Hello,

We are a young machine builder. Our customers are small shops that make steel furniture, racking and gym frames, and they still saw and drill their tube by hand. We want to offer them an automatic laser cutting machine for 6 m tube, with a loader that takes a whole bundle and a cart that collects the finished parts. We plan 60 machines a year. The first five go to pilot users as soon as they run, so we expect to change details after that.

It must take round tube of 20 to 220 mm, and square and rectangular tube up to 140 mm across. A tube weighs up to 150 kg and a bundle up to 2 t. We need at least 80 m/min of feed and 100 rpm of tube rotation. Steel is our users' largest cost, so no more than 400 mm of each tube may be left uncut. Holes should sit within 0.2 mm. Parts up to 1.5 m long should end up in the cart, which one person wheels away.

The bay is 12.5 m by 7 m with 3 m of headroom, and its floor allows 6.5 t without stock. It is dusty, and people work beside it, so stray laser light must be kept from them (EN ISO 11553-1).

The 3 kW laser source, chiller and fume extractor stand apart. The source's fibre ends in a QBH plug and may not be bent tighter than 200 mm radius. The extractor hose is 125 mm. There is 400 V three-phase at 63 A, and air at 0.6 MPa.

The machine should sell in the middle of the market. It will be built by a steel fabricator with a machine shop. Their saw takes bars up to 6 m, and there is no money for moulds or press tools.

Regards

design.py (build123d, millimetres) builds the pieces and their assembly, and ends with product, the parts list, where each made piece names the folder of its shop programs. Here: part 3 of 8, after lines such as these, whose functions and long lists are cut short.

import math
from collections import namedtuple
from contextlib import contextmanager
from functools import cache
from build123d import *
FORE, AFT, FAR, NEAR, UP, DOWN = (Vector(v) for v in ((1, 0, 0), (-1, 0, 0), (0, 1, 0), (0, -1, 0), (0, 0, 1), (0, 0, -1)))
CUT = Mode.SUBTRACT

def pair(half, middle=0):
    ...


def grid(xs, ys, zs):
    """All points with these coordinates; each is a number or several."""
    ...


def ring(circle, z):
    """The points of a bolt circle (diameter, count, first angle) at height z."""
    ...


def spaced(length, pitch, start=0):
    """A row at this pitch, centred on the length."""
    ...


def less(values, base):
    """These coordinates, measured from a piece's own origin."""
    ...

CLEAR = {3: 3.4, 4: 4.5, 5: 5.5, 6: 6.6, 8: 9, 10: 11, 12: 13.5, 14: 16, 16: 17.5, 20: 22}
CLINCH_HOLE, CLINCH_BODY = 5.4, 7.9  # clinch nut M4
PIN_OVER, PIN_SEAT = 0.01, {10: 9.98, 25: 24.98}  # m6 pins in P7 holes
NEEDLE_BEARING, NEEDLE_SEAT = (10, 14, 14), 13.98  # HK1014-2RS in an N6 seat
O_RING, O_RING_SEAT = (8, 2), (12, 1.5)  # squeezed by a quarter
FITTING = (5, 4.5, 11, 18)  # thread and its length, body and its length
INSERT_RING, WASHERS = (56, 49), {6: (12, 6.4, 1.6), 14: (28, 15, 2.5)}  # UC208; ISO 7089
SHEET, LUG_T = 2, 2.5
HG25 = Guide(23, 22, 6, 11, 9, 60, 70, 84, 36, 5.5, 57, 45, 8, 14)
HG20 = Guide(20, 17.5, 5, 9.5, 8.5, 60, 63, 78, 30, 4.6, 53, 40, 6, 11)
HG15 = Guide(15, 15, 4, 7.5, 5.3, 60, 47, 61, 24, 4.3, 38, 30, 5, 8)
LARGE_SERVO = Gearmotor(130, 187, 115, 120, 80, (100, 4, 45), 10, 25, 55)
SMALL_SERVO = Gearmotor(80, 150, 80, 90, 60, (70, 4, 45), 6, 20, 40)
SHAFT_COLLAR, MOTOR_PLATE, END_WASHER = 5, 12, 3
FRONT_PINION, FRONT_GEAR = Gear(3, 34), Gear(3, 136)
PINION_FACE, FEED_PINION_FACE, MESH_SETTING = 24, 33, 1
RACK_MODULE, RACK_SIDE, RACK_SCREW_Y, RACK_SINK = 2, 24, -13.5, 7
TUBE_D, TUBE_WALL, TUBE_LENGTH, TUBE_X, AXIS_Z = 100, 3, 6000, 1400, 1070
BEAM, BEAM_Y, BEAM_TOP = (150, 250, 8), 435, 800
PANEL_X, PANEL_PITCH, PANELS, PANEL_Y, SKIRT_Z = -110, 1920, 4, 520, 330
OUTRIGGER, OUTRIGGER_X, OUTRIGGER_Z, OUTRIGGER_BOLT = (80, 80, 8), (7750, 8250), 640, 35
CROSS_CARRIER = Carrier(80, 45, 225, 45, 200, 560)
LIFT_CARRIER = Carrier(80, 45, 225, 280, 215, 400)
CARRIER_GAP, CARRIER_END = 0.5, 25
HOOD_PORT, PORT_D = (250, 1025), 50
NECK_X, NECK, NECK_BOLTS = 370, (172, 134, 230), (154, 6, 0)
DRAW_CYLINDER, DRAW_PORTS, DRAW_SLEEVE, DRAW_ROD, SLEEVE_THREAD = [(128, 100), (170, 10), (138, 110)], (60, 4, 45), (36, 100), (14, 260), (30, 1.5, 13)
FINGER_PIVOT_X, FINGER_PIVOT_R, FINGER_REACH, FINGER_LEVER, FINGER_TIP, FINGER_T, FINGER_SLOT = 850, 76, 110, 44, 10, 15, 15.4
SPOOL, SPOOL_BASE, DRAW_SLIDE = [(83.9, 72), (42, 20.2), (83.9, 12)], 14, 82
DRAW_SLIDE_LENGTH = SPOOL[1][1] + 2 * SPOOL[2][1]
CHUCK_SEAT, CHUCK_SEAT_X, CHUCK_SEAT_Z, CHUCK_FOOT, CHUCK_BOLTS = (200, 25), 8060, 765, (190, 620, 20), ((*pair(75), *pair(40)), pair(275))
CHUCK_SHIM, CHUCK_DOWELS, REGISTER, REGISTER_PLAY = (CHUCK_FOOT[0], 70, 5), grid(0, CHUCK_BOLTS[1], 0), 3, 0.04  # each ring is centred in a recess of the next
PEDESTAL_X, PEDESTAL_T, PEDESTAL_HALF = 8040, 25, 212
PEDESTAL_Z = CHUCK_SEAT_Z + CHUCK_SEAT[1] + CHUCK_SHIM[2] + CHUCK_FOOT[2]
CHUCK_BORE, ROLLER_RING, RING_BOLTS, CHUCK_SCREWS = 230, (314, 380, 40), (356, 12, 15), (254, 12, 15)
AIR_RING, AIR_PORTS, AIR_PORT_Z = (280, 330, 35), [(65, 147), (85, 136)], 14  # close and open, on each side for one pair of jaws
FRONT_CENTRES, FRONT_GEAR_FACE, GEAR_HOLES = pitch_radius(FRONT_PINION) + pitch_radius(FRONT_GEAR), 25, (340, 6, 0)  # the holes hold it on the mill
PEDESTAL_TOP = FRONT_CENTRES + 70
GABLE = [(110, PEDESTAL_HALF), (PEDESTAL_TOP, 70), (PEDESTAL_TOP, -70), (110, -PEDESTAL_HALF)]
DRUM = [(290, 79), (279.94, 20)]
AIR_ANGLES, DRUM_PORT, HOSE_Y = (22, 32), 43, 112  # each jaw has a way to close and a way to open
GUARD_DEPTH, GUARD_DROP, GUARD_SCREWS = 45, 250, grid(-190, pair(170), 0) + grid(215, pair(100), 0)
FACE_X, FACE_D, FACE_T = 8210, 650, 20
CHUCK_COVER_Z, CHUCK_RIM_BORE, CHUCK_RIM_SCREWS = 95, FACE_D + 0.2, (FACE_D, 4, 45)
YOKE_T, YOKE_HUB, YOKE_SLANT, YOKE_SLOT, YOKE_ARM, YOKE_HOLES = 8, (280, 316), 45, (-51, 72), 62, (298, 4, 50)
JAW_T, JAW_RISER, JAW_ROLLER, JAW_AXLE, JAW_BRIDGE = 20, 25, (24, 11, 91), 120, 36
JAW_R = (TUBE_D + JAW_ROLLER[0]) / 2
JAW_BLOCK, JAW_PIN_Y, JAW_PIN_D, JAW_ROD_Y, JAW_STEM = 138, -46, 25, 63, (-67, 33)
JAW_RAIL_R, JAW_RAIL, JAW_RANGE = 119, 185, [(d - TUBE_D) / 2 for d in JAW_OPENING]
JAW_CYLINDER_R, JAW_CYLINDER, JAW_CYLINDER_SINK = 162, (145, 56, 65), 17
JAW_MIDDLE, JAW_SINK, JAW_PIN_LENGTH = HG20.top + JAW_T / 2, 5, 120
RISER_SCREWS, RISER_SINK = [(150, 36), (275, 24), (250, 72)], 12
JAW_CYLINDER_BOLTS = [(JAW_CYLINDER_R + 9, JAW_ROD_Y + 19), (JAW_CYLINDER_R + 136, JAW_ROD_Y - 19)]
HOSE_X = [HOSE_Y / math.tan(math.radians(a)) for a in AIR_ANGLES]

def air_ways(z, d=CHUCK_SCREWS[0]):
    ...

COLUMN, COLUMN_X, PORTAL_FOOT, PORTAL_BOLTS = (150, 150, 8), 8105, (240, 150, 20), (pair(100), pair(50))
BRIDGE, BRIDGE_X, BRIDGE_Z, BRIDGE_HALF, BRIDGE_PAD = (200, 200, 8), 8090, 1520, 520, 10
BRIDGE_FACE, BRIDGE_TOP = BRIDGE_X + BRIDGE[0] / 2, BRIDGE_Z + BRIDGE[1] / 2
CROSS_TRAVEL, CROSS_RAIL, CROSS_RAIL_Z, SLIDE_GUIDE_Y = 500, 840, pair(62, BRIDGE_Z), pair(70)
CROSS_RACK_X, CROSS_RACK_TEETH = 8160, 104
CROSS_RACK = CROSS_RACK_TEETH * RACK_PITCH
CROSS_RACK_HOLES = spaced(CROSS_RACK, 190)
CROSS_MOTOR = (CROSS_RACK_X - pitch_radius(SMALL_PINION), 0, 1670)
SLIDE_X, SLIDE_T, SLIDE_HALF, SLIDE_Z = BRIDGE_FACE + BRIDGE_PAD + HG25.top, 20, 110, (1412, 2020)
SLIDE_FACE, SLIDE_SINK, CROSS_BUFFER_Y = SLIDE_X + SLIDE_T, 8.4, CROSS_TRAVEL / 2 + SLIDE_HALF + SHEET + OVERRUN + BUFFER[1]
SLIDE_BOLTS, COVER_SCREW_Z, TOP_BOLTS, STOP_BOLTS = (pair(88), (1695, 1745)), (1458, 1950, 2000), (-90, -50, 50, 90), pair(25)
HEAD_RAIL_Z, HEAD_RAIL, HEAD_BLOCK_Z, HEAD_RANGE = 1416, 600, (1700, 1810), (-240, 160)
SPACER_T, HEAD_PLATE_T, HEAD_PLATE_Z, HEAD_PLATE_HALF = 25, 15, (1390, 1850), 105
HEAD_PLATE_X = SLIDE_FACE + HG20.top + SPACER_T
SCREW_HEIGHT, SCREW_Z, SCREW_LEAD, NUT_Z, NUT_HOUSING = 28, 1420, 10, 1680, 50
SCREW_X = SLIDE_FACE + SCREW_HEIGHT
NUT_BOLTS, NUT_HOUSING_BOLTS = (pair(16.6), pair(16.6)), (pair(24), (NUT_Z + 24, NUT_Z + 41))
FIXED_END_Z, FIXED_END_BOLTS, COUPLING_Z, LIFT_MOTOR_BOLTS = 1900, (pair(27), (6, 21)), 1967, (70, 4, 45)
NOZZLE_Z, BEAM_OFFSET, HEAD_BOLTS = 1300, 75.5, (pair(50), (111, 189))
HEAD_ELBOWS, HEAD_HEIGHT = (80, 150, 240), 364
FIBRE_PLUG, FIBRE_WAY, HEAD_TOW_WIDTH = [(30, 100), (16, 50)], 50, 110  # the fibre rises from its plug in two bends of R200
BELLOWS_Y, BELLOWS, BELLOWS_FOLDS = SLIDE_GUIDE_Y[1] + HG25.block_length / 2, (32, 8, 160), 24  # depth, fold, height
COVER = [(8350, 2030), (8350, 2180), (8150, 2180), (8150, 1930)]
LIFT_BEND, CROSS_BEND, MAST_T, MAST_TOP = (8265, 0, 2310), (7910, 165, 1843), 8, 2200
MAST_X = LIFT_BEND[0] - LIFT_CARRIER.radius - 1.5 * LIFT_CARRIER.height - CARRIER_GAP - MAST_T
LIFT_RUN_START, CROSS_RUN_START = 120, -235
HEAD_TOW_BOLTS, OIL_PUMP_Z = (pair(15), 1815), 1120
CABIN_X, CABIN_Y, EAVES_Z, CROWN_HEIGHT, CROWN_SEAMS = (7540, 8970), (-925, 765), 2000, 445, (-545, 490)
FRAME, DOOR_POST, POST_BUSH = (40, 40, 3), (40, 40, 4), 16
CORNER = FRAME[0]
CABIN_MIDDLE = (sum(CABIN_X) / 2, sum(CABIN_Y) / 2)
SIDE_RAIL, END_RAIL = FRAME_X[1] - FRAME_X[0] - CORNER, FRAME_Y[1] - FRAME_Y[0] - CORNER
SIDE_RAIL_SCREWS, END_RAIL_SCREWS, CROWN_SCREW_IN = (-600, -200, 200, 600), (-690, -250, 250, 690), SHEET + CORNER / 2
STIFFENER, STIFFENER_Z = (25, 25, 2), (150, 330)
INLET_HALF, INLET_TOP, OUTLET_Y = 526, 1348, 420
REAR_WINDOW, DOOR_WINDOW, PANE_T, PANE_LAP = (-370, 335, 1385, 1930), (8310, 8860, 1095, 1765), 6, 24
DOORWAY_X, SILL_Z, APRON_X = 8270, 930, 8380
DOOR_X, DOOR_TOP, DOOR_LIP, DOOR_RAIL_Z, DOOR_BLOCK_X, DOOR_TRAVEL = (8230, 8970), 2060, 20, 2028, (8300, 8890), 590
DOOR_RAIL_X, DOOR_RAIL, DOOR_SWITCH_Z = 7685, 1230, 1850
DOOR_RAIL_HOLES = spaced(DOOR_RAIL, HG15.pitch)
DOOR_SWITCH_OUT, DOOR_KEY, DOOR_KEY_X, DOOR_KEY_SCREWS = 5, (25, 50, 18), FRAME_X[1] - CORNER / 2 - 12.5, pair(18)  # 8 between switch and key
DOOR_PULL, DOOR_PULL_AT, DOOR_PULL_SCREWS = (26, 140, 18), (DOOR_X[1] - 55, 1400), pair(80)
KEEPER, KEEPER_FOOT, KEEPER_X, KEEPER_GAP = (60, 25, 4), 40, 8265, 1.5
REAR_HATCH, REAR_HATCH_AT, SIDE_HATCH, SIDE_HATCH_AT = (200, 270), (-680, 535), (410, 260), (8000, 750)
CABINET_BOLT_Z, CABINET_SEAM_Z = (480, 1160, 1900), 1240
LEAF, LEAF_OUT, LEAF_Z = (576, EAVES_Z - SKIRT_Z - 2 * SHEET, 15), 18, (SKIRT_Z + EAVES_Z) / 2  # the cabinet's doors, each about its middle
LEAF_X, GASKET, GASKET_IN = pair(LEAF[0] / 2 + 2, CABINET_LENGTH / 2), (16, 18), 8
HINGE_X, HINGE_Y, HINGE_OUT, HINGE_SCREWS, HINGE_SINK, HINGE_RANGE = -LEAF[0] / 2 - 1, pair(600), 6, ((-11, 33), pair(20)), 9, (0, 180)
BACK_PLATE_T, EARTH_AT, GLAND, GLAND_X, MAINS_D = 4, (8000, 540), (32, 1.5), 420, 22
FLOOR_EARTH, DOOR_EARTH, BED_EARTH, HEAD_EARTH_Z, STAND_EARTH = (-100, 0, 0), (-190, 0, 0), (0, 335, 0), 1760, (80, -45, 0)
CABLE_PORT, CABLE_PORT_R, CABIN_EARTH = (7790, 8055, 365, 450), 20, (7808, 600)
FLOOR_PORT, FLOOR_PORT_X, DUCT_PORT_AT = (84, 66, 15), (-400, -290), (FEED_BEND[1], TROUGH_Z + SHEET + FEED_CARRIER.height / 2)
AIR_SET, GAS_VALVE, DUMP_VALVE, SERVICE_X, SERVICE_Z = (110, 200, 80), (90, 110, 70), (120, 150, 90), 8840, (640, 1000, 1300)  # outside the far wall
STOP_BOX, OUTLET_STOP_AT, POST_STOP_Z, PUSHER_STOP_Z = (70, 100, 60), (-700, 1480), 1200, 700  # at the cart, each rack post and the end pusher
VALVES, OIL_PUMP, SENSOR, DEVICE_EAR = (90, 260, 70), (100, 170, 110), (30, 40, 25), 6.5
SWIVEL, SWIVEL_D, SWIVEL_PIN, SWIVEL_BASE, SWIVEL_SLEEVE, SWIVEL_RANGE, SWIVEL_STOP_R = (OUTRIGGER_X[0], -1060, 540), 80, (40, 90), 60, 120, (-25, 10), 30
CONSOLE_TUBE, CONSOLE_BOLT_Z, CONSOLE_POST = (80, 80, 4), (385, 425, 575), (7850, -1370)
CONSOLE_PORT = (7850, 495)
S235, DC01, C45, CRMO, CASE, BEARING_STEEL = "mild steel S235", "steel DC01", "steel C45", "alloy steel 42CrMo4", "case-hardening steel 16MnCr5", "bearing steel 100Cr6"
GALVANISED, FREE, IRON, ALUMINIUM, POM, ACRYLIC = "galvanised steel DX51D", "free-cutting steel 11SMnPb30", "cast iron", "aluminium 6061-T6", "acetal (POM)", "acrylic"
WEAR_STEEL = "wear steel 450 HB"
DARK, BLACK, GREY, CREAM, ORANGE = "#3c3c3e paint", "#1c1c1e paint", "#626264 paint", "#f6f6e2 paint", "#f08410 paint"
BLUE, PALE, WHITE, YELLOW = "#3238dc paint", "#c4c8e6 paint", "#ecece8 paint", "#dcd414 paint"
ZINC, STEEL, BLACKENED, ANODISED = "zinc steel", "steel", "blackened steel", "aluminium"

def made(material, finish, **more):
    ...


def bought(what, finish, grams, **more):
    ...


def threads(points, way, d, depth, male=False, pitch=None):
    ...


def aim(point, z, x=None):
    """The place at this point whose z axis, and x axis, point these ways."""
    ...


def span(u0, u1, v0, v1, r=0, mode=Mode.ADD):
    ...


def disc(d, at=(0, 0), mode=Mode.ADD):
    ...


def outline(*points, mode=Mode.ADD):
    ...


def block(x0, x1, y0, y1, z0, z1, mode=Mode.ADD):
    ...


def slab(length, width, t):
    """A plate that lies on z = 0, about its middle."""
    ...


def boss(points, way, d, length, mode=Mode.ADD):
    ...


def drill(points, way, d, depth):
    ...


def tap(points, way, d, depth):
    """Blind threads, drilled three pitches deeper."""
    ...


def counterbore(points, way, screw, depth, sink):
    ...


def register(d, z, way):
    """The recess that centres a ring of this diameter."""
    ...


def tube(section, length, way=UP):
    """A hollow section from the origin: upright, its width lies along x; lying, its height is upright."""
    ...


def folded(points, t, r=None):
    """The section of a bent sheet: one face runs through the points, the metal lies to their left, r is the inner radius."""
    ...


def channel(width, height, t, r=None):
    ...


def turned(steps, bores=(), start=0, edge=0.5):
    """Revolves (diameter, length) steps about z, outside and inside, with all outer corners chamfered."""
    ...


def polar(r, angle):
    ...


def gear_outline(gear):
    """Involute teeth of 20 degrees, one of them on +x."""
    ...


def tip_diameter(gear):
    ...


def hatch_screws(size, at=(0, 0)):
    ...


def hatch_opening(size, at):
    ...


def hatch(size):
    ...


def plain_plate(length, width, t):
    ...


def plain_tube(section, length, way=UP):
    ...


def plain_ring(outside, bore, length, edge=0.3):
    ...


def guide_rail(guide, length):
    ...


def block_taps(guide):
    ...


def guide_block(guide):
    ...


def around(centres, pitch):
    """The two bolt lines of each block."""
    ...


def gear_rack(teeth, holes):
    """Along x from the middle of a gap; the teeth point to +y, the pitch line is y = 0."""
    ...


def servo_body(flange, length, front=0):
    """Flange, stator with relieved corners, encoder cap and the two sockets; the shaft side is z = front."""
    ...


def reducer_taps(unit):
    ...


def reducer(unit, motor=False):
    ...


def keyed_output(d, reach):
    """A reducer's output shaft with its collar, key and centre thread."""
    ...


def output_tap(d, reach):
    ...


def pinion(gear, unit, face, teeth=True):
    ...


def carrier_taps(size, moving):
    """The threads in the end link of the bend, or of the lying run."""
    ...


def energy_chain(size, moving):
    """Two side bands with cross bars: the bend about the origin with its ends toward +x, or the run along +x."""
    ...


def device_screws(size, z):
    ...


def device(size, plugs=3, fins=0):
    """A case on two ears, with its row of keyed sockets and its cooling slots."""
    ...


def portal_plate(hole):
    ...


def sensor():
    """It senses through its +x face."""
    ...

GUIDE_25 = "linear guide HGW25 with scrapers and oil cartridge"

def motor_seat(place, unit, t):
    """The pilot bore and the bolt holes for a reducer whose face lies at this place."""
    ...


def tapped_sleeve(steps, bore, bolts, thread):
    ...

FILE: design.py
@made(CASE, BLACKENED)
def make_draw_slide():
    waist, gap = SPOOL[1]
    with BuildPart() as slide:
        with BuildSketch(Plane.YZ):
            RectangleRounded(DRAW_SLIDE, DRAW_SLIDE_LENGTH, 2)
            for y in pair((DRAW_SLIDE + waist) / 2):
                span(*pair(DRAW_SLIDE / 2, y), *pair(gap / 2), 3, CUT)
        extrude(amount=FINGER_T / 2, both=True)
        drill([(0, 0, DRAW_SLIDE_LENGTH / 2)], DOWN, CLEAR[8], DRAW_SLIDE_LENGTH)
    return slide.part


# Each piston draws 6.7 kN, so each finger bites with 1340 N: at a friction of 0.3 the four hold 150 kg at 1 g
DRAW_UNIT = "double-piston chuck air cylinder 125 and 120 x 45, with coaxial rods and pilot check valves"
DRAW_TAPS, DRAW_ROD_TAP = (ring(DRAW_PORTS, -DRAW_CYLINDER[0][1]), UP, FITTING[0], FITTING[1] + 2), ([(0, 0, 0)], DOWN, 8, 20)


@bought(DRAW_UNIT, ANODISED, 6200, threads=threads(*DRAW_TAPS))
def make_draw_cylinder():
    rear, flange, front = (length for _, length in DRAW_CYLINDER)
    with BuildPart() as body:
        turned(DRAW_CYLINDER, start=-rear, edge=1)
        drill([(0, 0, flange + front)], DOWN, DRAW_SLEEVE[0] + 0.04, DRAW_SLEEVE[1])
        drill([(0, 0, flange + front)], DOWN, DRAW_ROD[0] + 0.04, rear + front - 5)
        drill(ring(NECK_BOLTS, 0), UP, CLEAR[8], flange)
        drill(*DRAW_TAPS)
    return body.part


@bought(DRAW_UNIT, STEEL, 730, threads=threads([(0, 0, 0)], UP, *SLEEVE_THREAD[::2], True, SLEEVE_THREAD[1]))
def make_draw_sleeve():
    with BuildPart() as sleeve:
        turned([DRAW_SLEEVE, SLEEVE_THREAD[::2]], DRAW_ROD[0] + 0.04, -DRAW_SLEEVE[1])
    return sleeve.part


@bought(DRAW_UNIT, STEEL, 300, threads=threads(*DRAW_ROD_TAP))
def make_draw_rod():
    with BuildPart() as rod:
        turned([DRAW_ROD], start=-DRAW_ROD[1])
        drill(*DRAW_ROD_TAP)
    return rod.part


# ======== Front chuck; z is the axis, and each jaw slides along its x

@made(S235, PALE)
def make_chuck_foot():
    with BuildPart() as foot:
        with BuildSketch():
            RectangleRounded(*CHUCK_FOOT[:2], 10)
        extrude(amount=CHUCK_FOOT[2])
        drill(grid(*CHUCK_BOLTS, 0), UP, CLEAR[10], CHUCK_FOOT[2])
        drill(CHUCK_DOWELS, UP, PIN_SEAT[10], CHUCK_FOOT[2])  # reamed with the seat, once a test bar runs true in both chucks
    return foot.part


@made(S235, STEEL)
def make_chuck_shim():
    """Ground to bring the front chuck level with the rear one."""
    with BuildPart() as shim:
        slab(*CHUCK_SHIM)
        drill(grid((0, *CHUCK_BOLTS[0]), 0, 0), UP, CLEAR[10], CHUCK_SHIM[2])
    return shim.part


@made(S235, PALE)
def make_chuck_pedestal():
    with BuildPart() as pedestal:
        with BuildSketch():
            outline(*((PEDESTAL_Z - AXIS_Z, y) for y in pair(PEDESTAL_HALF)), *GABLE)
            disc(AIR_RING[1], mode=CUT)
            with Locations((FRONT_CENTRES, 0)):  # the reducer's pilot slides in it to set the mesh
                SlotCenterToCenter(MESH_SETTING, LARGE_SERVO.pilot, mode=CUT)
        extrude(amount=PEDESTAL_T)
        drill([(FRONT_CENTRES + x, y, 0) for x, y, _ in ring(LARGE_SERVO.bolts, 0)], UP, CLEAR[LARGE_SERVO.screw], PEDESTAL_T)
        register(ROLLER_RING[1], 0, UP)
        drill(ring(RING_BOLTS, 0), UP, 8, PEDESTAL_T)
        for way in (FAR, NEAR):
            drill([(x, -way.Y * PEDESTAL_HALF, AIR_PORT_Z) for x, _ in AIR_PORTS], way, FITTING[2] + 2, 85)
        drill(GUARD_SCREWS, UP, 6, PEDESTAL_T)
    return pedestal.part


@made(DC01, PALE)
def make_gear_guard():
    with BuildPart() as guard:
        extrude(folded([(-GUARD_DROP, -PEDESTAL_HALF), *GABLE[:1:-1], (PEDESTAL_TOP, 0)], SHEET), GUARD_DEPTH / 2, both=True)
    return guard.part


@made(DC01, PALE)
def make_dust_plate():
    with BuildPart() as plate:
        with BuildSketch():
            outline(*((-GUARD_DROP, y) for y in pair(PEDESTAL_HALF)), *GABLE)
            disc(DRUM[0][0] + 4, mode=CUT)
        extrude(amount=SHEET)
        drill(GUARD_SCREWS, UP, CLEAR[6], SHEET)
    return plate.part


@bought("steel spacer sleeve 12 x 6.4 x 45", ZINC, 29)
def make_guard_spacer():
    return plain_ring(*WASHERS[6][:2], GUARD_DEPTH)


@made(S235, PALE)
def make_pedestal_gusset():
    with BuildPart() as gusset:
        with BuildSketch(Plane.XZ):
            outline((-82, 0), (82, 0), (18, 300), (-18, 300))
        extrude(amount=10, both=True)
    return gusset.part


CROSSED_ROLLERS = "sealed crossed roller bearing 230 x 380 x 40 with bolt holes and centring recess"


def bolted_ring(outside, bore, length, bolts):
    with BuildPart() as piece:
        turned([(outside, length)], bore)
        drill(ring(bolts, 0), UP, CLEAR[8], length)
    return piece.part


@bought(CROSSED_ROLLERS, STEEL, 9800)
def make_crossed_outer_ring():
    return bolted_ring(ROLLER_RING[1], ROLLER_RING[0] + 0.04, ROLLER_RING[2], RING_BOLTS)


@bought(CROSSED_ROLLERS, STEEL, 9900)
def make_crossed_inner_ring():
    with BuildPart() as inner:
        add(bolted_ring(ROLLER_RING[0], CHUCK_BORE, ROLLER_RING[2], CHUCK_SCREWS))
        register(AIR_RING[0], ROLLER_RING[2], DOWN)
    return inner.part


AIR_UNIT = "rotary air ring, bore 230, four ways with two sealed face ports each"
AIR_TAPS = [([(x, -way.Y * y, AIR_PORT_Z) for x, y in AIR_PORTS], way, FITTING[0], FITTING[1] + 2) for way in (FAR, NEAR)]


@bought(AIR_UNIT, ANODISED, 1300, threads=threads(*AIR_TAPS[0]) + threads(*AIR_TAPS[1]))
def make_air_ring_stator():
    """Its four fittings lie in holes of the pedestal, and keep it from creeping."""
    with BuildPart() as stator:
        turned([(AIR_RING[1] + 0.09, PEDESTAL_T - REGISTER - 1)], AIR_RING[0] + 0.3, REGISTER + 1, 1)
        for points, way, *thread in AIR_TAPS:
            drill(points, -way, FITTING[2] + 1, 20)
            drill(points, way, *thread)
    return stator.part


@bought(AIR_UNIT, STEEL, 4600)
def make_air_ring_rotor():
    with BuildPart() as rotor:
        add(bolted_ring(AIR_RING[0], CHUCK_BORE, AIR_RING[2], CHUCK_SCREWS))
        drill(air_ways(AIR_RING[2]), DOWN, 7, AIR_RING[2] / 2)
    return rotor.part


@made(C45, BLACKENED)
def make_front_gear(blank=False):
    with BuildPart() as gear:
        with BuildSketch():
            if blank:
                disc(tip_diameter(FRONT_GEAR))
            else:
                add(Face(gear_outline(FRONT_GEAR)))
            disc(CHUCK_BORE, mode=CUT)
        extrude(amount=FRONT_GEAR_FACE)
        drill(ring(CHUCK_SCREWS, 0) + ring(GEAR_HOLES, 0), UP, CLEAR[8], FRONT_GEAR_FACE)
        drill(air_ways(0), UP, 7, FRONT_GEAR_FACE)
        if not blank:
            register(AIR_RING[0], 0, UP)
            register(DRUM[0][0], FRONT_GEAR_FACE, DOWN)
            drill(air_ways(FRONT_GEAR_FACE - REGISTER), DOWN, *O_RING_SEAT)
    return gear.part


@made(C45, BLACKENED)
def make_front_pinion(teeth=True):
    return pinion(FRONT_PINION, LARGE_SERVO, PINION_FACE, teeth)


@made(C45, BLACKENED)
def make_chuck_drum():
    with BuildPart() as drum:
        tapped_sleeve(DRUM, CHUCK_BORE, CHUCK_SCREWS, 8)
        drill(air_ways(0), UP, 7.5, DRUM_PORT + 8)
        for p in air_ways(DRUM_PORT):
            drill([p], Vector(p[:2]), FITTING[0], DRUM[0][0] / 2)
    return drum.part


YOKE_WAY = polar(1, math.radians(-YOKE_SLANT))
JAW_PIN = Vector(JAW_R + JAW_BLOCK, JAW_PIN_Y)


@made(WEAR_STEEL, BLACKENED)
def make_centring_yoke():
    """Turns on the drum; its two slanted slots keep opposite jaws at the same radius."""
    middle, length = JAW_PIN + YOKE_WAY * (sum(YOKE_SLOT) / 2), YOKE_SLOT[1] - YOKE_SLOT[0]
    arms = [Rot(0, 0, turn) * Pos(middle) * Rot(0, 0, -YOKE_SLANT) for turn in (0, 180)]
    with BuildPart() as yoke:
        with BuildSketch():
            disc(YOKE_HUB[1])
            with Locations(*(arm * Pos(-20, 0) for arm in arms)):
                SlotCenterToCenter(length + 40, YOKE_ARM)
            with Locations(*arms):
                SlotCenterToCenter(length, JAW_PIN_D + 0.05, mode=CUT)
            disc(YOKE_HUB[0], mode=CUT)
        extrude(amount=YOKE_T)
        drill(ring(YOKE_HOLES, 0), UP, CLEAR[6], YOKE_T)  # hold it on the mill
    return yoke.part


def jaw_fixings(turn):
    """Where a jaw's rail screws and cylinder screws stand on the face plate."""
    rows = grid(spaced(JAW_RAIL, HG20.pitch, JAW_RAIL_R), 0, 0), JAW_CYLINDER_BOLTS
    return [[Vector(p).rotate(Axis.Z, turn) for p in row] for row in rows]


@made(S235, ZINC)
def make_face_plate(blank=False):
    with BuildPart() as plate:
        with BuildSketch():
            disc(FACE_D)
            disc(CHUCK_BORE, mode=CUT)
            with PolarLocations(0, 4), Locations(JAW_PIN + FORE * sum(JAW_RANGE) / 2):
                SlotCenterToCenter(JAW_RANGE[1] - JAW_RANGE[0], JAW_PIN_D + 5, mode=CUT)
        extrude(amount=-FACE_T)
        drill(ring(CHUCK_SCREWS, 0), DOWN, CLEAR[8], FACE_T)
        for turn in range(0, 360, 90):
            drill([Vector(x, HOSE_Y).rotate(Axis.Z, turn) for x in HOSE_X], DOWN, 14, FACE_T)
        for turn in (0, 180):
            rail, cylinder = jaw_fixings(turn)
            drill(rail, DOWN, HG20.screw, FACE_T)
            drill(cylinder, DOWN, 6, FACE_T)
            drill([Vector(p).rotate(Axis.Z, turn + 90) for p in RISER_SCREWS], DOWN, 8, FACE_T)
        if not blank:
            register(DRUM[1][0], -FACE_T, UP)
            for p in ring(CHUCK_RIM_SCREWS, -FACE_T / 2):
                tap([p], -Vector(p[:2]), 6, 12)
    return plate.part


@made(DC01, PALE)
def make_chuck_cover():
    """Turns with the chuck, and keeps the spatter off its guides, rods and hoses."""
    return plain_ring(CHUCK_RIM_BORE + 2 * SHEET, CHUCK_BORE + 4, SHEET, 0)


@made(DC01, PALE)
def make_chuck_rim():
    with BuildPart() as rim:
        turned([(CHUCK_RIM_BORE + 2 * SHEET, FACE_T + CHUCK_COVER_Z)], CHUCK_RIM_BORE, -FACE_T, 0)
        for p in ring(CHUCK_RIM_SCREWS, -FACE_T / 2):
            drill([p], Vector(p[:2]), CLEAR[6], 2 * SHEET)
    return rim.part


@made(S235, ZINC)
def make_jaw_riser():
    rail, cylinder = jaw_fixings(0)
    with BuildPart() as riser:
        with BuildSketch():
            span(JAW_RAIL_R, JAW_CYLINDER_R + JAW_CYLINDER[0], -HG20.width, JAW_ROD_Y + JAW_CYLINDER[1] / 2, 5)
            span(0, CHUCK_SCREWS[0] / 2 + 4, HG20.width, 2 * JAW_ROD_Y, mode=CUT)  # clears the screws of the face plate
        extrude(amount=JAW_RISER)
        tap([p + UP * JAW_RISER for p in rail], DOWN, HG20.screw, 14)
        tap([p + UP * JAW_RISER for p in cylinder], DOWN, 6, 15)
        counterbore([(*p, JAW_RISER) for p in RISER_SCREWS], DOWN, 8, JAW_RISER, RISER_SINK)
    return riser.part


GUIDE_20 = "linear guide HGW20 with scrapers and oil cartridge"


@bought(GUIDE_20, STEEL, 410)
def make_jaw_rail():
    return guide_rail(HG20, JAW_RAIL)


@made(C45, BLACKENED)
def make_roller_jaw():
    """A fork about its roller's axis, with the stem that sits on the block."""
    half, (right, left), end = JAW_AXLE / 2, JAW_STEM, JAW_BLOCK + 28
    with BuildPart() as jaw:
        with BuildSketch():
            outline((-10, -half), (JAW_BRIDGE, -half), (JAW_BLOCK - 28, right), (end, right), (end, left), (JAW_BRIDGE, left),
                    (JAW_BRIDGE, JAW_ROD_Y + 12), (14, JAW_ROD_Y + 12), (10, half), (-10, half))
            span(-20, 15, *pair(JAW_ROLLER[2] / 2 + 0.5), 2, CUT)
        extrude(amount=JAW_T)
        drill([(0, -half, JAW_T / 2)], FAR, PIN_SEAT[10], JAW_AXLE)
        counterbore([(JAW_BLOCK + x, y, JAW_T) for x, y, _ in block_taps(HG20)[0]], DOWN, HG20.thread, JAW_T, JAW_SINK)
        drill([(JAW_BLOCK, JAW_PIN_Y, 0)], UP, PIN_SEAT[JAW_PIN_D], JAW_T)
        drill([(JAW_BLOCK, right, JAW_T / 2)], FAR, 8, JAW_PIN_Y - right)  # the pin's set screw
        tap([(JAW_BRIDGE, JAW_ROD_Y, JAW_T / 2)], AFT, 8, 16)
    return jaw.part

@made(BEARING_STEEL, STEEL)
def make_jaw_roller():
    (d, bore, length), seat = JAW_ROLLER, (NEEDLE_SEAT, NEEDLE_BEARING[2] + 1)
    with BuildPart() as roller:
        turned([(d, length)], [seat, (bore, length - 2 * seat[1]), seat], -length / 2)
    return roller.part


@bought("sealed needle bearing HK1014-2RS, greased for life", STEEL, 5)
def make_needle_bearing():
    bore, outside, width = NEEDLE_BEARING
    return plain_ring(outside, bore + 0.03, width)


@bought("hardened and ground bearing shaft 10 h6 x 120", STEEL, 74, material=BEARING_STEEL)
def make_jaw_axle():
    return plain_ring(NEEDLE_BEARING[0], 0, JAW_AXLE, 1)


JAW_UNIT = "block air cylinder 40 x 105 on its mounting base, with check valves"


@bought(JAW_UNIT, ANODISED, 1000)
def make_jaw_cylinder():
    length, width, height = JAW_CYLINDER
    with BuildPart() as body:
        block(0, length, *pair(width / 2), 0, height)
        chamfer(body.edges().filter_by(Axis.X), 1.5)
        drill([(0, 0, JAW_MIDDLE)], FORE, 16.04, length - 6)
        counterbore([(x - JAW_CYLINDER_R, y - JAW_ROD_Y, height) for x, y in JAW_CYLINDER_BOLTS], DOWN, 6, height, JAW_CYLINDER_SINK)
    return body.part


@bought(JAW_UNIT, STEEL, 260, threads=threads([(0, 0, 0)], DOWN, 8, 13, True))
def make_jaw_cylinder_rod():
    with BuildPart() as rod:
        turned([(8, 13), (16, 139)], start=-13)
    return rod.part


# ======== Portal, cross slide and head lift

@made(S235, DARK)
def make_portal_foot():
    return portal_plate(CLEAR[14])


@made(S235, DARK)
def make_portal_column():
    foot = BEAM_TOP + 2 * PORTAL_FOOT[2]
    with BuildPart() as column:
        tube(COLUMN, BRIDGE_TOP - BRIDGE[1] - foot)
        drill([(-COLUMN[0] / 2, 0, OIL_PUMP_Z - foot + v) for _, v, _ in device_screws(OIL_PUMP, 0)], FORE, 4, COLUMN[2])
    return column.part


@made(S235, DARK)
def make_portal_bridge():
    return plain_tube(BRIDGE, 2 * BRIDGE_HALF, FAR)


@made(S235, DARK)
def make_bridge_pad():
    """Faced, drilled and tapped on the welded portal."""
    with BuildPart() as pad:
        slab(CROSS_RAIL + 40, BRIDGE[1] - 52, BRIDGE_PAD)
        drill(grid(spaced(CROSS_RAIL, HG25.pitch, -CROSS_RAIL / 2), less(CROSS_RAIL_Z, BRIDGE_Z), 0), UP, HG25.screw, BRIDGE_PAD)
    return pad.part


@made(S235, DARK)
def make_rack_bar():
    with BuildPart() as bar:
        block(-10, round(CROSS_RACK) + 10, -28, -3, -BRIDGE_PAD, 0)
        drill(grid(CROSS_RACK_HOLES, RACK_SCREW_Y, 0), DOWN, 6, BRIDGE_PAD)
    return bar.part


@made(S235, DARK)
def make_chain_shelf():
    anchor = -CROSS_RUN_START - CROSS_CARRIER.run + CARRIER_END
    with BuildPart() as shelf:
        block(-CROSS_CARRIER.width / 2 - 5, BRIDGE_FACE - BRIDGE[0] - CROSS_BEND[0], anchor - 50, CROSS_TRAVEL / 2 + 30, -4, 0)
        drill(grid(pair(CROSS_CARRIER.width / 4), anchor, 0), DOWN, CLEAR[6], 4)
    return shelf.part


@bought("automatic oil pump 230 V with 2 l tank and level switch", "#e4e4c4 plastic", 2500)
def make_oil_pump():
    return device(OIL_PUMP, 2)


@bought(GUIDE_25, STEEL, 2700)
def make_cross_rail():
    return guide_rail(HG25, CROSS_RAIL)


@bought("hardened rack, module 2, 24 x 24 x 653", BLACKENED, 2650)
def make_cross_rack():
    return gear_rack(CROSS_RACK_TEETH, CROSS_RACK_HOLES)


@made(ALUMINIUM, ANODISED)
def make_cross_slide():
    low, high = SLIDE_Z
    with BuildPart() as slide:
        block(0, SLIDE_T, -SLIDE_HALF, SLIDE_HALF, 0, high - low)
        counterbore(grid(SLIDE_T, around(SLIDE_GUIDE_Y, HG25.along), less(around(CROSS_RAIL_Z, HG25.across), low)), AFT, 8, SLIDE_T, SLIDE_SINK)
        drill(grid(SLIDE_T, SLIDE_GUIDE_Y, spaced(HEAD_RAIL, HG20.pitch, HEAD_RAIL_Z - low)), AFT, HG20.screw, SLIDE_T)
        drill(grid(SLIDE_T, FIXED_END_BOLTS[0], less(FIXED_END_BOLTS[1], low - FIXED_END_Z)), AFT, 6, SLIDE_T)
        drill(grid(SLIDE_T, SLIDE_BOLTS[0], less(SLIDE_BOLTS[1], low)), AFT, 8, SLIDE_T)
        tap(grid(SLIDE_T / 2, TOP_BOLTS, high - low), DOWN, 6, 15)
        tap(grid(SLIDE_T / 2, STOP_BOLTS, 0), UP, 6, 15)
        for way in (FAR, NEAR):
            tap(grid(SLIDE_T / 2, -way.Y * SLIDE_HALF, less(COVER_SCREW_Z, low)), way, 6, 12)
    return slide.part


@made(S235, ORANGE)
def make_cross_motor_plate():
    with BuildPart() as plate:
        with BuildSketch():
            span(MAST_X - CROSS_MOTOR[0], SLIDE_X - CROSS_MOTOR[0], *pair(SLIDE_HALF - 5), 3)
        extrude(amount=-MOTOR_PLATE)
        motor_seat(aim((0, 0, 0), DOWN, FORE), SMALL_SERVO, MOTOR_PLATE)
    return plate.part


@made(S235, ORANGE)
def make_cross_motor_flange():
    with BuildPart() as flange:
        block(-MOTOR_PLATE, 0, *pair(SLIDE_HALF - 5), 0, 95)
        drill(grid(0, SLIDE_BOLTS[0], less(SLIDE_BOLTS[1], CROSS_MOTOR[2])), AFT, CLEAR[8], MOTOR_PLATE)
    return flange.part


@made(S235, ORANGE)
def make_cross_motor_gusset():
    with BuildPart() as gusset:
        with BuildSketch(Plane.XZ):
            outline((0, 0), (0, 90), (-15, 90), (-200, 12), (-200, 0))
        extrude(amount=4, both=True)
    return gusset.part


@made(S235, ORANGE)
def make_chain_mast():
    anchor = LIFT_BEND[2] - LIFT_RUN_START - LIFT_CARRIER.run + CARRIER_END - CROSS_MOTOR[2]
    with BuildPart() as mast:
        block(0, MAST_T, -45, 45, 0, MAST_TOP - CROSS_MOTOR[2])
        drill(grid(0, pair(LIFT_CARRIER.width / 4), anchor), FORE, CLEAR[6], MAST_T)
    return mast.part


@made(S235, ORANGE)
def make_mast_lug():
    with BuildPart() as lug:
        block(-CROSS_CARRIER.width / 2, MAST_X - CROSS_BEND[0], -35, 25, 0, 4)
        drill(grid(pair(CROSS_CARRIER.width / 4), CROSS_BEND[1] - CROSS_CARRIER.lead + CARRIER_END, 0), UP, CLEAR[6], 4)
    return lug.part


CROSS_DRIVE = "servo motor 750 W 230 V with absolute encoder and planetary reducer 5:1"


@bought(CROSS_DRIVE, BLACK, 4700, threads=threads(*reducer_taps(SMALL_SERVO)))
def make_cross_motor():
    return reducer(SMALL_SERVO, motor=True)


@bought(CROSS_DRIVE, STEEL, 400, threads=threads(*output_tap(*SMALL_SERVO[-2:])))
def make_cross_output():
    return keyed_output(*SMALL_SERVO[-2:])


@bought(GUIDE_20, STEEL, 1330)
def make_head_rail():
    return guide_rail(HG20, HEAD_RAIL)


@bought(GUIDE_20, STEEL, 400, threads=threads(*block_taps(HG20)))
def make_head_block():
    return guide_block(HG20)


@made(ALUMINIUM, ANODISED)
def make_block_spacer():
    half = (HEAD_BLOCK_Z[1] - HEAD_BLOCK_Z[0]) / 2
    with BuildPart() as spacer:
        slab(2 * half + 60, HG20.block_width + 3, SPACER_T)
        drill(grid(around(pair(half), HG20.along), pair(HG20.across / 2), 0), UP, CLEAR[6], SPACER_T)
    return spacer.part


@made(ALUMINIUM, ANODISED)
def make_head_plate():
    low, high = HEAD_PLATE_Z
    with BuildPart() as plate:
        with BuildSketch(Plane.YZ):
            side = [(65, 0), (65, 90), (HEAD_PLATE_HALF, 130), (HEAD_PLATE_HALF, high - low)]
            outline(*side, *((-y, z) for y, z in reversed(side)))
        extrude(amount=HEAD_PLATE_T)
        drill(grid(0, around(SLIDE_GUIDE_Y, HG20.across), less(around(HEAD_BLOCK_Z, HG20.along), low)), FORE, CLEAR[6], HEAD_PLATE_T)
        drill(grid(0, NUT_HOUSING_BOLTS[0], less(NUT_HOUSING_BOLTS[1], low)), FORE, CLEAR[6], HEAD_PLATE_T)
        drill(grid(0, HEAD_BOLTS[0], less(HEAD_BOLTS[1], low - NOZZLE_Z)), FORE, 6, HEAD_PLATE_T)  # the head's four M6 at 100 x 78
        drill(grid(0, HEAD_TOW_BOLTS[0], HEAD_TOW_BOLTS[1] - low) + [(0, 0, HEAD_EARTH_Z - low)], FORE, 6, HEAD_PLATE_T)
    return plate.part


@made(ALUMINIUM, ANODISED)
def make_nut_housing():
    with BuildPart() as housing:
        block(-24, HEAD_PLATE_X - SCREW_X, -31, 31, 0, NUT_HOUSING)
        drill([(0, 0, 0)], UP, 36, NUT_HOUSING)
        tap(grid(*NUT_BOLTS, 0), UP, 6, 12)
        tap(grid(HEAD_PLATE_X - SCREW_X, NUT_HOUSING_BOLTS[0], less(NUT_HOUSING_BOLTS[1], NUT_Z)), AFT, 6, 12)
    return housing.part


BALL_SCREW = "ball screw 20 x 10 with machined end; flange nut with wipers and oil cartridge"


@bought(BALL_SCREW, STEEL, 1300)
def make_ball_screw():
    with BuildPart() as spindle:
        turned([(20, FIXED_END_Z - SCREW_Z), (15, COUPLING_Z - FIXED_END_Z), (12, 22)])
    return spindle.part


@bought(BALL_SCREW, STEEL, 380)
def make_ball_nut():
    with BuildPart() as part:
        turned([(58, 10), (35.97, 44)], 20.04, -10)  # DIN 69051 B: holes on a circle of 47, flats 44
        for x in pair(27):
            block(*pair(5, x), -30, 30, -10, 0, CUT)
        drill(grid(*NUT_BOLTS, 0), DOWN, CLEAR[6], 10)
    return part.part


FIXED_END = "fixed bearing unit BK15 with lock nut"


@bought(FIXED_END, BLACKENED, 520)
def make_screw_bearing():
    with BuildPart() as housing:
        block(-SCREW_HEIGHT, 20, -35, 35, 0, 27)
        drill([(0, 0, 0)], UP, 24.04, 27)
        drill(grid(20, *FIXED_END_BOLTS), AFT, CLEAR[6], 20 + SCREW_HEIGHT)
    return housing.part


@bought(FIXED_END, STEEL, 110)
def make_screw_bearing_ring():
    with BuildPart() as part:
        turned([(24, 27.05), (30, 12)], 15, edge=0.3)
    return part.part


@bought("disc coupling 12 / 14 with clamp hubs", ANODISED, 150)
def make_coupling():
    with BuildPart() as coupling:
        turned([(40, 21), (34, 8), (40, 21)], [(12, 25), (14, 25)])
    return coupling.part


@made(ALUMINIUM, ANODISED)
def make_lift_motor_plate():
    with BuildPart() as plate:
        with BuildSketch():
            span(SLIDE_X - SCREW_X, 36, *pair(SLIDE_HALF - 5), 4)
            disc(50, mode=CUT)
        extrude(amount=MOTOR_PLATE)
        drill(ring(LIFT_MOTOR_BOLTS, 0), UP, 5, MOTOR_PLATE)
        drill(grid(SLIDE_X + SLIDE_T / 2 - SCREW_X, TOP_BOLTS, 0), UP, CLEAR[6], MOTOR_PLATE)
    return plate.part


@made(S235, ZINC)
def make_head_stop():
    """Under the rails and the ball screw: keeps the blocks from running off, and the spatter out."""
    with BuildPart() as stop:
        block(0, HEAD_PLATE_X - SLIDE_X - 2, *pair(SLIDE_HALF - 5), -6, 0)
        drill(grid(SLIDE_T / 2, STOP_BOLTS, 0), DOWN, CLEAR[6], 6)
    return stop.part


LIFT_DRIVE = "servo motor 400 W 230 V with brake and absolute encoder"


@bought(LIFT_DRIVE, BLACK, 1600)
def make_lift_motor():
    with BuildPart() as motor:
        servo_body(60, 140)
        boss([(0, 0, 0)], UP, 49.97, 3)
        drill([(0, 0, 3)], DOWN, 14.04, 90)
        drill(ring(LIFT_MOTOR_BOLTS, 0), DOWN, CLEAR[5], 10)
    return motor.part


@bought(LIFT_DRIVE, STEEL, 140)
def make_lift_motor_shaft():
    with BuildPart() as shaft:
        turned([(14, 116)], start=-86)
    return shaft.part


@made(DC01, ORANGE)
def make_slide_cover():
    with BuildPart() as cover:
        extrude(Plane.XZ * folded([(x - SLIDE_X, z - SLIDE_Z[1]) for x, z in COVER], SHEET), SLIDE_HALF, both=True)
    return cover.part


@made(DC01, ORANGE)
def make_slide_cover_side():
    """Runs down beside the head plate, which with it boxes in the lift's rails and screw."""
    front = HEAD_PLATE_X + HEAD_PLATE_T
    skirt = [(SLIDE_X + 1, COVER[-1][1]), (SLIDE_X + 1, SLIDE_Z[0]), (front, SLIDE_Z[0]), (front, COVER[0][1] - 25)]
    with BuildPart() as side:
        with BuildSketch(Plane.XZ):
            outline(*((x - SLIDE_X, z - SLIDE_Z[1]) for x, z in COVER + skirt))
        extrude(amount=SHEET / 2, both=True)
        drill(grid(SLIDE_T / 2, -SHEET / 2, less(COVER_SCREW_Z, SLIDE_Z[1])), FAR, CLEAR[6], SHEET)
    return side.part


@made(S235, GREY)
def make_head_tow_bracket():
    """Holds the chain's end high over the head; the fibre's plug lifts out through one window, and the fibre passes the other."""
    reach = LIFT_BEND[0] + LIFT_CARRIER.radius - LIFT_CARRIER.height / 2 - HEAD_PLATE_X - HEAD_PLATE_T
    anchor = LIFT_BEND[2] - LIFT_CARRIER.lead + CARRIER_END - HEAD_TOW_BOLTS[1]
    with BuildPart() as bracket:
        extrude(Plane.XZ * folded([(4, -15), (4, 30), (reach, 30), (reach, anchor + 15)], 4), HEAD_TOW_WIDTH / 2, both=True)
        drill([(BEAM_OFFSET, 0, 30)], UP, FIBRE_WAY, 4)
        with BuildSketch(Plane.YZ.offset(reach)):
            span(*pair(FIBRE_WAY / 2), anchor - 190, anchor - 60, 15)
        extrude(amount=-4, mode=CUT)
        for y in pair(HEAD_TOW_WIDTH / 2):
            block(0, 25, *pair(20, y), -15, 34, CUT)  # clears the screws of the head plate
        drill(grid(0, HEAD_TOW_BOLTS[0], 0), FORE, CLEAR[6], 4)
        drill(grid(reach, pair(LIFT_CARRIER.width / 4), anchor), AFT, CLEAR[6], 4)
    return bracket.part


@bought("flame-proof folding way cover 160 x 32, 60 to 570 long, with self-adhesive hook-and-loop ends", "black fabric", 180, material="fabric")
def make_cross_bellows():
    (depth, fold, height), length = BELLOWS, CROSS_BUFFER_Y - BELLOWS_Y
    pleats = [(depth - fold * (k % 2), length * k / (2 * BELLOWS_FOLDS)) for k in range(2 * BELLOWS_FOLDS + 1)]
    with BuildPart() as bellows:
        for wall, mode in ((0, Mode.ADD), (1, CUT)):
            with BuildSketch():
                outline((1, 0), *((x - wall, y) for x, y in pleats), (1, length))
            extrude(amount=height / 2 - wall, both=True, mode=mode)
    return bellows.part


HEAD = "autofocus laser cutting head 3 kW, QBH, 24 V, with capacitive nozzle"


@bought(HEAD, ANODISED, 3800)
def make_cutting_head():
    """About the nozzle's tip."""
    with BuildPart() as head:
        block(-35, 35, -35, 35, 46, 275)
        chamfer(head.edges().filter_by(Axis.Z), 8)
        with Locations((0, 0, 37)):
            Cone(20, 30, 18)
        turned([(26, 8), (42, 12)], start=10)  # ceramic ring and lock ring
        turned([(46, 62), (36, 27)], start=275, edge=2)  # fibre socket
        block(-BEAM_OFFSET, -34, -38, 38, 102, 324)  # focus motor and driver
        for z in HEAD_BOLTS[1]:
            block(-BEAM_OFFSET, 12 - BEAM_OFFSET, -60, 60, *pair(9, z))
        for z in (76, 226):
            block(34, 37, -25, 25, z, z + 24)  # drawers of the protective windows
        boss(grid(36, pair(16), 88), FORE, 13, 8)
        boss(grid(12, -34, HEAD_ELBOWS), NEAR, 12, 22)  # gas and water elbows
        counterbore(grid(12 - BEAM_OFFSET, *HEAD_BOLTS), AFT, 6, 12, 6.5)
        drill([(0, 0, 10)], UP, 14, 310)
        turned(FIBRE_PLUG, start=HEAD_HEIGHT, edge=0)  # the fibre's QBH plug with its strain relief, locked in the socket
    return head.part


@bought(HEAD, "copper", 30)
def make_nozzle():
    with BuildPart() as nozzle:
        with BuildSketch(Plane.XZ):
            outline((0.75, 0), (2.5, 0), (14, 7), (14, 10), (7, 10), (7, 15), (5, 15))
        revolve(axis=Axis.Z)
    return nozzle.part


@bought("energy chain 45 x 80, R225", "#58585a plastic", 1500, threads=threads(*carrier_taps(CROSS_CARRIER, True)))
def make_cross_chain_bend():
    return energy_chain(CROSS_CARRIER, True)


@bought("energy chain 45 x 80, R225", "#58585a plastic", 900, threads=threads(*carrier_taps(CROSS_CARRIER, False)))
def make_cross_chain_run():
    return energy_chain(CROSS_CARRIER, False)


@bought("energy chain 45 x 80, R225", "#6e6e72 plastic", 2300, threads=threads(*carrier_taps(LIFT_CARRIER, True)))
def make_lift_chain_bend():
    return energy_chain(LIFT_CARRIER, True)


@bought("energy chain 45 x 80, R225", "#6e6e72 plastic", 650, threads=threads(*carrier_taps(LIFT_CARRIER, False)))
def make_lift_chain_run():
    return energy_chain(LIFT_CARRIER, False)


# ======== Cabin; its walls are drawn in the machine's coordinates, on their outer faces

POST_LENGTH = EAVES_Z - CORNER - SKIRT_Z


@made(S235, CREAM)
def make_wall_post():
    return plain_tube(FRAME, POST_LENGTH)


@made(S235, CREAM)
def make_bushed_post():
    """Takes threaded bushes, for the cabinet or for the console."""
    with BuildPart() as post:
        tube(FRAME, POST_LENGTH)
        drill(grid(0, CORNER / 2, less(CABINET_BOLT_Z + CONSOLE_BOLT_Z, SKIRT_Z)), NEAR, POST_BUSH + 0.2, CORNER)
    return post.part


@made(S235, CREAM)
def make_post_bush():
    return plain_ring(POST_BUSH, 8, CORNER, 0)


@made(S235, CREAM)
def make_door_post():
    with BuildPart() as post:
        tube(DOOR_POST, EAVES_Z - SILL_Z)
        drill([(-CORNER / 2, -DOOR_SWITCH_OUT, DOOR_SWITCH_Z - SILL_Z + v) for _, v, _ in device_screws(SENSOR, 0)], FORE, 4, DOOR_POST[2])
    return post.part


def eaves_rail(length, screws):
    with BuildPart() as rail:
        tube(FRAME, length, FORE)
        drill(grid(less(screws, -length / 2), 0, CORNER / 2), DOWN, CLEAR[4], FRAME[2])
        drill(grid(less(screws, -length / 2), 0, -CORNER / 2), UP, 11, FRAME[2])  # for the driver
    return rail.part


@made(S235, CREAM)
def make_side_eaves_rail():
    return eaves_rail(SIDE_RAIL, SIDE_RAIL_SCREWS)


@made(S235, CREAM)
def make_end_eaves_rail():
    """Its far end lies on the corner's post."""
    return eaves_rail(END_RAIL + CORNER, less(END_RAIL_SCREWS, CORNER / 2))


@made(S235, CREAM)
def make_post_lug():
    with BuildPart() as lug:
        block(*pair(CORNER / 2), 0, OUTRIGGER_BOLT + 22, 0, 8)
        drill([(0, OUTRIGGER_BOLT, 0)], UP, CLEAR[8], 8)
    return lug.part


@made(DC01, CREAM)
def make_corner_wall():
    (x, _), (y, _) = CABIN_X, CABIN_Y
    with BuildPart() as wall:
        extrude(Pos(0, 0, SKIRT_Z) * folded([(x, -INLET_HALF), (x, y), (APRON_X, y)], SHEET, CORNER - SHEET), EAVES_Z - SKIRT_Z, dir=UP)
        block(DOORWAY_X, APRON_X, y, y + SHEET, SILL_Z, EAVES_Z, CUT)
        block(x, x + SHEET, *hatch_opening(REAR_HATCH, REAR_HATCH_AT), CUT)
        x0, x1, z0, z1 = hatch_opening(SIDE_HATCH, SIDE_HATCH_AT)
        block(x0, x1, y, y + SHEET, z0, z1, CUT)
        drill(grid(x, *hatch_screws(REAR_HATCH, REAR_HATCH_AT)), FORE, CLINCH_HOLE, SHEET)
        xs, zs = hatch_screws(SIDE_HATCH, SIDE_HATCH_AT)
        drill(grid(xs, y, zs), FAR, CLINCH_HOLE, SHEET)
        drill(grid(SWIVEL[0], y, CONSOLE_BOLT_Z), FAR, CLEAR[8], SHEET)
        drill([(CONSOLE_PORT[0], y, CONSOLE_PORT[1])], FAR, PORT_D, SHEET)
    return wall.part


@made(DC01, CREAM)
def make_rear_hatch():
    return hatch(REAR_HATCH)


@made(DC01, CREAM)
def make_side_hatch():
    return hatch(SIDE_HATCH)


def pane_screws(window):
    u0, u1, v0, v1 = window
    us, vs = ((a - PANE_LAP / 2, (a + b) / 2, b + PANE_LAP / 2) for a, b in ((u0, u1), (v0, v1)))
    return [(u, v) for u in us for v in vs if (u, v) != (us[1], vs[1])]


def pane(window):
    u0, u1, v0, v1 = window
    with BuildPart() as glass:
        with BuildSketch():
            span(-PANE_LAP, u1 - u0 + PANE_LAP, -PANE_LAP, v1 - v0 + PANE_LAP, 6)
        extrude(amount=PANE_T)
        drill([(u - u0, v - v0, 0) for u, v in pane_screws(window)], UP, CLEAR[4], PANE_T)
    return glass.part


LASER_WINDOW = "laser safety window EN 60825-4, OD 6+ at 1030 to 1100 nm, cut and drilled to order"


@bought(LASER_WINDOW + ", 753 x 593 x 6", "clear orange", 3190, material=ACRYLIC)
def make_rear_pane():
    return pane(REAR_WINDOW)


@bought(LASER_WINDOW + ", 598 x 718 x 6", "clear orange", 3060, material=ACRYLIC)
def make_door_pane():
    return pane(DOOR_WINDOW)


@made(DC01, CREAM)
def make_window_wall():
    with BuildPart() as wall:
        with BuildSketch(Plane.YZ):
            span(-INLET_HALF, CROWN_SEAMS[1], INLET_TOP, EAVES_Z)
            span(*REAR_WINDOW, 25, CUT)
        extrude(amount=SHEET)
        drill([(0, y, z) for y, z in pane_screws(REAR_WINDOW)], FORE, CLEAR[4], SHEET)
    return wall.part


@made(DC01, CREAM)
def make_inlet_wall():
    seam, step = CROWN_SEAMS[1], AXIS_Z - 30
    with BuildPart() as wall:
        with BuildSketch(Plane.YZ):
            outline((INLET_HALF, SKIRT_Z), (CABIN_Y[1], SKIRT_Z), (CABIN_Y[1], EAVES_Z), (seam, EAVES_Z), (seam, step), (INLET_HALF, step))
            disc(PORT_D, DUCT_PORT_AT, CUT)  # the feed chain's cables pass here
        extrude(amount=SHEET)
    return wall.part


SERVICE_SCREWS = [z + v for size, z in zip((AIR_SET, GAS_VALVE, DUMP_VALVE), SERVICE_Z) for _, v, _ in device_screws(size, 0)]
OUTLET_STOP_SCREWS = (OUTLET_STOP_AT[0], [OUTLET_STOP_AT[1] + v for _, v, _ in device_screws(STOP_BOX, 0)])


@made(DC01, CREAM)
def make_far_wall():
    with BuildPart() as wall:
        with BuildSketch(Plane.XZ):
            span(CABIN_X[0] + SHEET, CABIN_X[1] - SHEET, SKIRT_Z, EAVES_Z)
            span(*CABLE_PORT, CABLE_PORT_R, CUT)
        extrude(amount=SHEET)
        drill(grid(OUTRIGGER_X, 0, CABINET_BOLT_Z), NEAR, CLEAR[8], SHEET)
        drill([(CABIN_EARTH[0], 0, CABIN_EARTH[1])], NEAR, 6, SHEET)
        drill(grid(SERVICE_X, 0, SERVICE_SCREWS), NEAR, CLINCH_HOLE, SHEET)
    return wall.part


@bought("air service unit G1/2 with lockable dump valve, filter and regulator for 0.6 MPa", "#9aa0a6 paint", 1300)
def make_air_set():
    return device(AIR_SET)


@bought("two-channel monitored safety exhaust valve G1/2 24 V with soft start, vents without current", "#9aa0a6 paint", 2000)
def make_dump_valve():
    return device(DUMP_VALVE, 4)


@bought("proportional cutting gas valve 24 V, to 2.5 MPa, shut without current", ANODISED, 900)
def make_gas_valve():
    return device(GAS_VALVE)


@made(DC01, CREAM)
def make_outlet_wall():
    near, far = CABIN_Y
    with BuildPart() as wall:
        with BuildSketch(Plane.YZ):
            span(near, far, SKIRT_Z, EAVES_Z)
            span(near, OUTLET_Y, SKIRT_Z, SILL_Z, mode=CUT)
            span(near + CORNER + SHEET, OUTLET_Y, SKIRT_Z, INLET_TOP, 20, CUT)
            span(*REAR_WINDOW, 25, CUT)
        extrude(amount=-SHEET)
        drill([(0, y, z) for y, z in pane_screws(REAR_WINDOW)], AFT, CLEAR[4], SHEET)
        drill(grid(0, *OUTLET_STOP_SCREWS), AFT, CLINCH_HOLE, SHEET)
    return wall.part


def crown_panel(start, end, screws, rail=()):
    """The three panels of the back, turned upside down, also make the front."""
    with BuildPart() as panel:
        extrude(Plane.YZ.offset(start) * folded([(CORNER - 2, CROWN_HEIGHT), (0, CROWN_HEIGHT), (0, 0), (CORNER - 2, 0)], SHEET), end - start, dir=FORE)
        drill(grid([x for x in screws if start < x < end], CROWN_SCREW_IN, 0), UP, CLINCH_HOLE, CROWN_HEIGHT if screws is END_RAIL_SCREWS else SHEET)
        if rail:
            drill(grid(rail, 0, DOOR_RAIL_Z - EAVES_Z), FAR, CLINCH_HOLE, SHEET)
    return panel.part


CROWN_SIDE, CROWN_END, CORNER_FLAT = SIDE_RAIL / 2 + SHEET, END_RAIL / 2 + SHEET, 1
CROWN_SPLIT = [CABIN_MIDDLE[1] - y for y in CROWN_SEAMS]


@made(DC01, ORANGE)
def make_crown_near_side():
    return crown_panel(CORNER_FLAT - CROWN_SIDE, CROWN_SIDE, SIDE_RAIL_SCREWS, less(DOOR_RAIL_HOLES, CABIN_MIDDLE[0] - DOOR_RAIL_X))


@made(DC01, ORANGE)
def make_crown_far_side():
    return crown_panel(-CROWN_SIDE, CROWN_SIDE, SIDE_RAIL_SCREWS)


@made(DC01, ORANGE)
def make_crown_rear_far():
    return crown_panel(-CROWN_END, CROWN_SPLIT[1], END_RAIL_SCREWS)


@made(DC01, ORANGE)
def make_crown_rear_middle():
    return crown_panel(CROWN_SPLIT[1] + 3, CROWN_SPLIT[0] - 3, END_RAIL_SCREWS)


@made(DC01, ORANGE)
def make_crown_rear_near():
    return crown_panel(CROWN_SPLIT[0], CROWN_END - CORNER_FLAT, END_RAIL_SCREWS)


@made(DC01, ORANGE)
def make_crown_corner():
    with BuildPart() as corner:
        extrude(folded([(0, CORNER + CORNER_FLAT), (0, 0), (CORNER + CORNER_FLAT, 0)], SHEET, CORNER - SHEET), CROWN_HEIGHT, dir=UP)
    return corner.part


@made(S235, ORANGE)
def make_crown_post():
    return plain_tube(FRAME, CROWN_HEIGHT)


@made(DC01, "#c8ccb0 paint")
def make_lamp_seat():
    return plain_ring(120, 22, SHEET, 0)


@made(S235, ORANGE)
def make_side_stiffener():
    return plain_tube(STIFFENER, SIDE_RAIL - 30, FORE)


@made(S235, ORANGE)
def make_end_stiffener():
    return plain_tube(STIFFENER, END_RAIL - 30, FORE)


@made(S235, ORANGE)
def make_short_stiffener():
    return plain_tube(STIFFENER, STIFFENER_Z[1] - STIFFENER_Z[0] - STIFFENER[1])


@made(S235, ORANGE)
def make_door_stop():
    return plain_plate(20, 30, 4)


@bought("linear guide HGW15", STEEL, 1800)
def make_door_rail():
    return guide_rail(HG15, DOOR_RAIL)


@bought("linear guide HGW15", STEEL, 170, threads=threads(*block_taps(HG15)))
def make_door_block():
    return guide_block(HG15)


@made(S235, CREAM)
def make_door_keeper():
    """Keeps the hanging door's foot from swinging out."""
    width, height, t = KEEPER
    out = HG15.top + SHEET + KEEPER_GAP
    with BuildPart() as keeper:
        extrude(Plane.YZ * folded([(0, -KEEPER_FOOT), (0, -KEEPER_GAP), (-out, -KEEPER_GAP), (-out, height)], t), width / 2, both=True)
    return keeper.part


@bought("coded safety door switch 24 V, two channels, range 12 mm", "#e0c818 plastic", 70)
def make_door_switch():
    return sensor()


KEY_TAPS, PULL_TAPS = ((grid(0, ys, 0), UP, 4, 12) for ys in (DOOR_KEY_SCREWS, DOOR_PULL_SCREWS))
DOOR_FITTINGS = grid(DOOR_KEY_X, 0, less(DOOR_KEY_SCREWS, -DOOR_SWITCH_Z)) + grid(DOOR_PULL_AT[0], 0, less(DOOR_PULL_SCREWS, -DOOR_PULL_AT[1]))


@bought("coded transponder with two brass inserts M4", "#e0c818 plastic", 30, threads=threads(*KEY_TAPS))
def make_door_key():
    with BuildPart() as key:
        slab(*DOOR_KEY)
        drill(*KEY_TAPS)
    return key.part


@bought("recessed pull 26 x 140, die-cast, fixed from behind", BLACK, 160, threads=threads(*PULL_TAPS))
def make_door_pull():
    width, height, depth = DOOR_PULL
    with BuildPart() as pull:
        slab(width + 6, height + 34, depth)
        with BuildSketch():
            RectangleRounded(width - 1, height - 1, 11.5)
        extrude(amount=depth - 2, mode=CUT)
        drill(*PULL_TAPS)
    return pull.part


@made(DC01, CREAM)
def make_sliding_door():
    width, middle, relief = DOOR_X[1] - DOOR_X[0], sum(DOOR_X) / 2, 2 * SHEET + 0.5
    with BuildPart() as door:
        extrude(Pos(0, 0, SILL_Z + relief) * channel(width, DOOR_LIP, SHEET), EAVES_Z - SILL_Z - relief, dir=UP)
        extrude(Plane.YZ * folded([(DOOR_LIP, DOOR_TOP), (0, DOOR_TOP), (0, SILL_Z), (DOOR_LIP, SILL_Z)], SHEET), width / 2 - relief, both=True)
        with BuildSketch(Plane.XZ):
            span(*less(DOOR_WINDOW[:2], middle), *DOOR_WINDOW[2:], 90)
            span(*pair(DOOR_PULL[0] / 2, DOOR_PULL_AT[0] - middle), *pair(DOOR_PULL[1] / 2, DOOR_PULL_AT[1]), 12)
        extrude(amount=-SHEET, mode=CUT)
        drill([(x - middle, y, z) for x, y, z in DOOR_FITTINGS], FAR, CLEAR[4], SHEET)
        drill([(x - middle, 0, z) for x, z in pane_screws(DOOR_WINDOW)], FAR, CLEAR[4], SHEET)
        drill(grid(less(around(DOOR_BLOCK_X, HG15.along), middle), 0, pair(HG15.across / 2, DOOR_RAIL_Z)), FAR, CLEAR[5], SHEET)
    return door.part


# ======== Cabinet, from the cabin's far rear corner

CABINET_Z = (SKIRT_Z + SHEET, EAVES_Z - SHEET)
CABINET_PORT = (*less(CABLE_PORT[:2], CABIN_X[0]), *CABLE_PORT[2:])
CABINET_BOLTS = grid(less(OUTRIGGER_X, CABIN_X[0]), 0, CABINET_BOLT_Z)
EARTH_HOLE = (EARTH_AT[0] - CABIN_X[0], 0, EARTH_AT[1])
HINGE_NUT_X, HINGE_NUT_Z = LEAF_X[0] + HINGE_X + HINGE_SCREWS[0][0], [LEAF_Z + y + v for y in HINGE_Y for v in HINGE_SCREWS[1]]
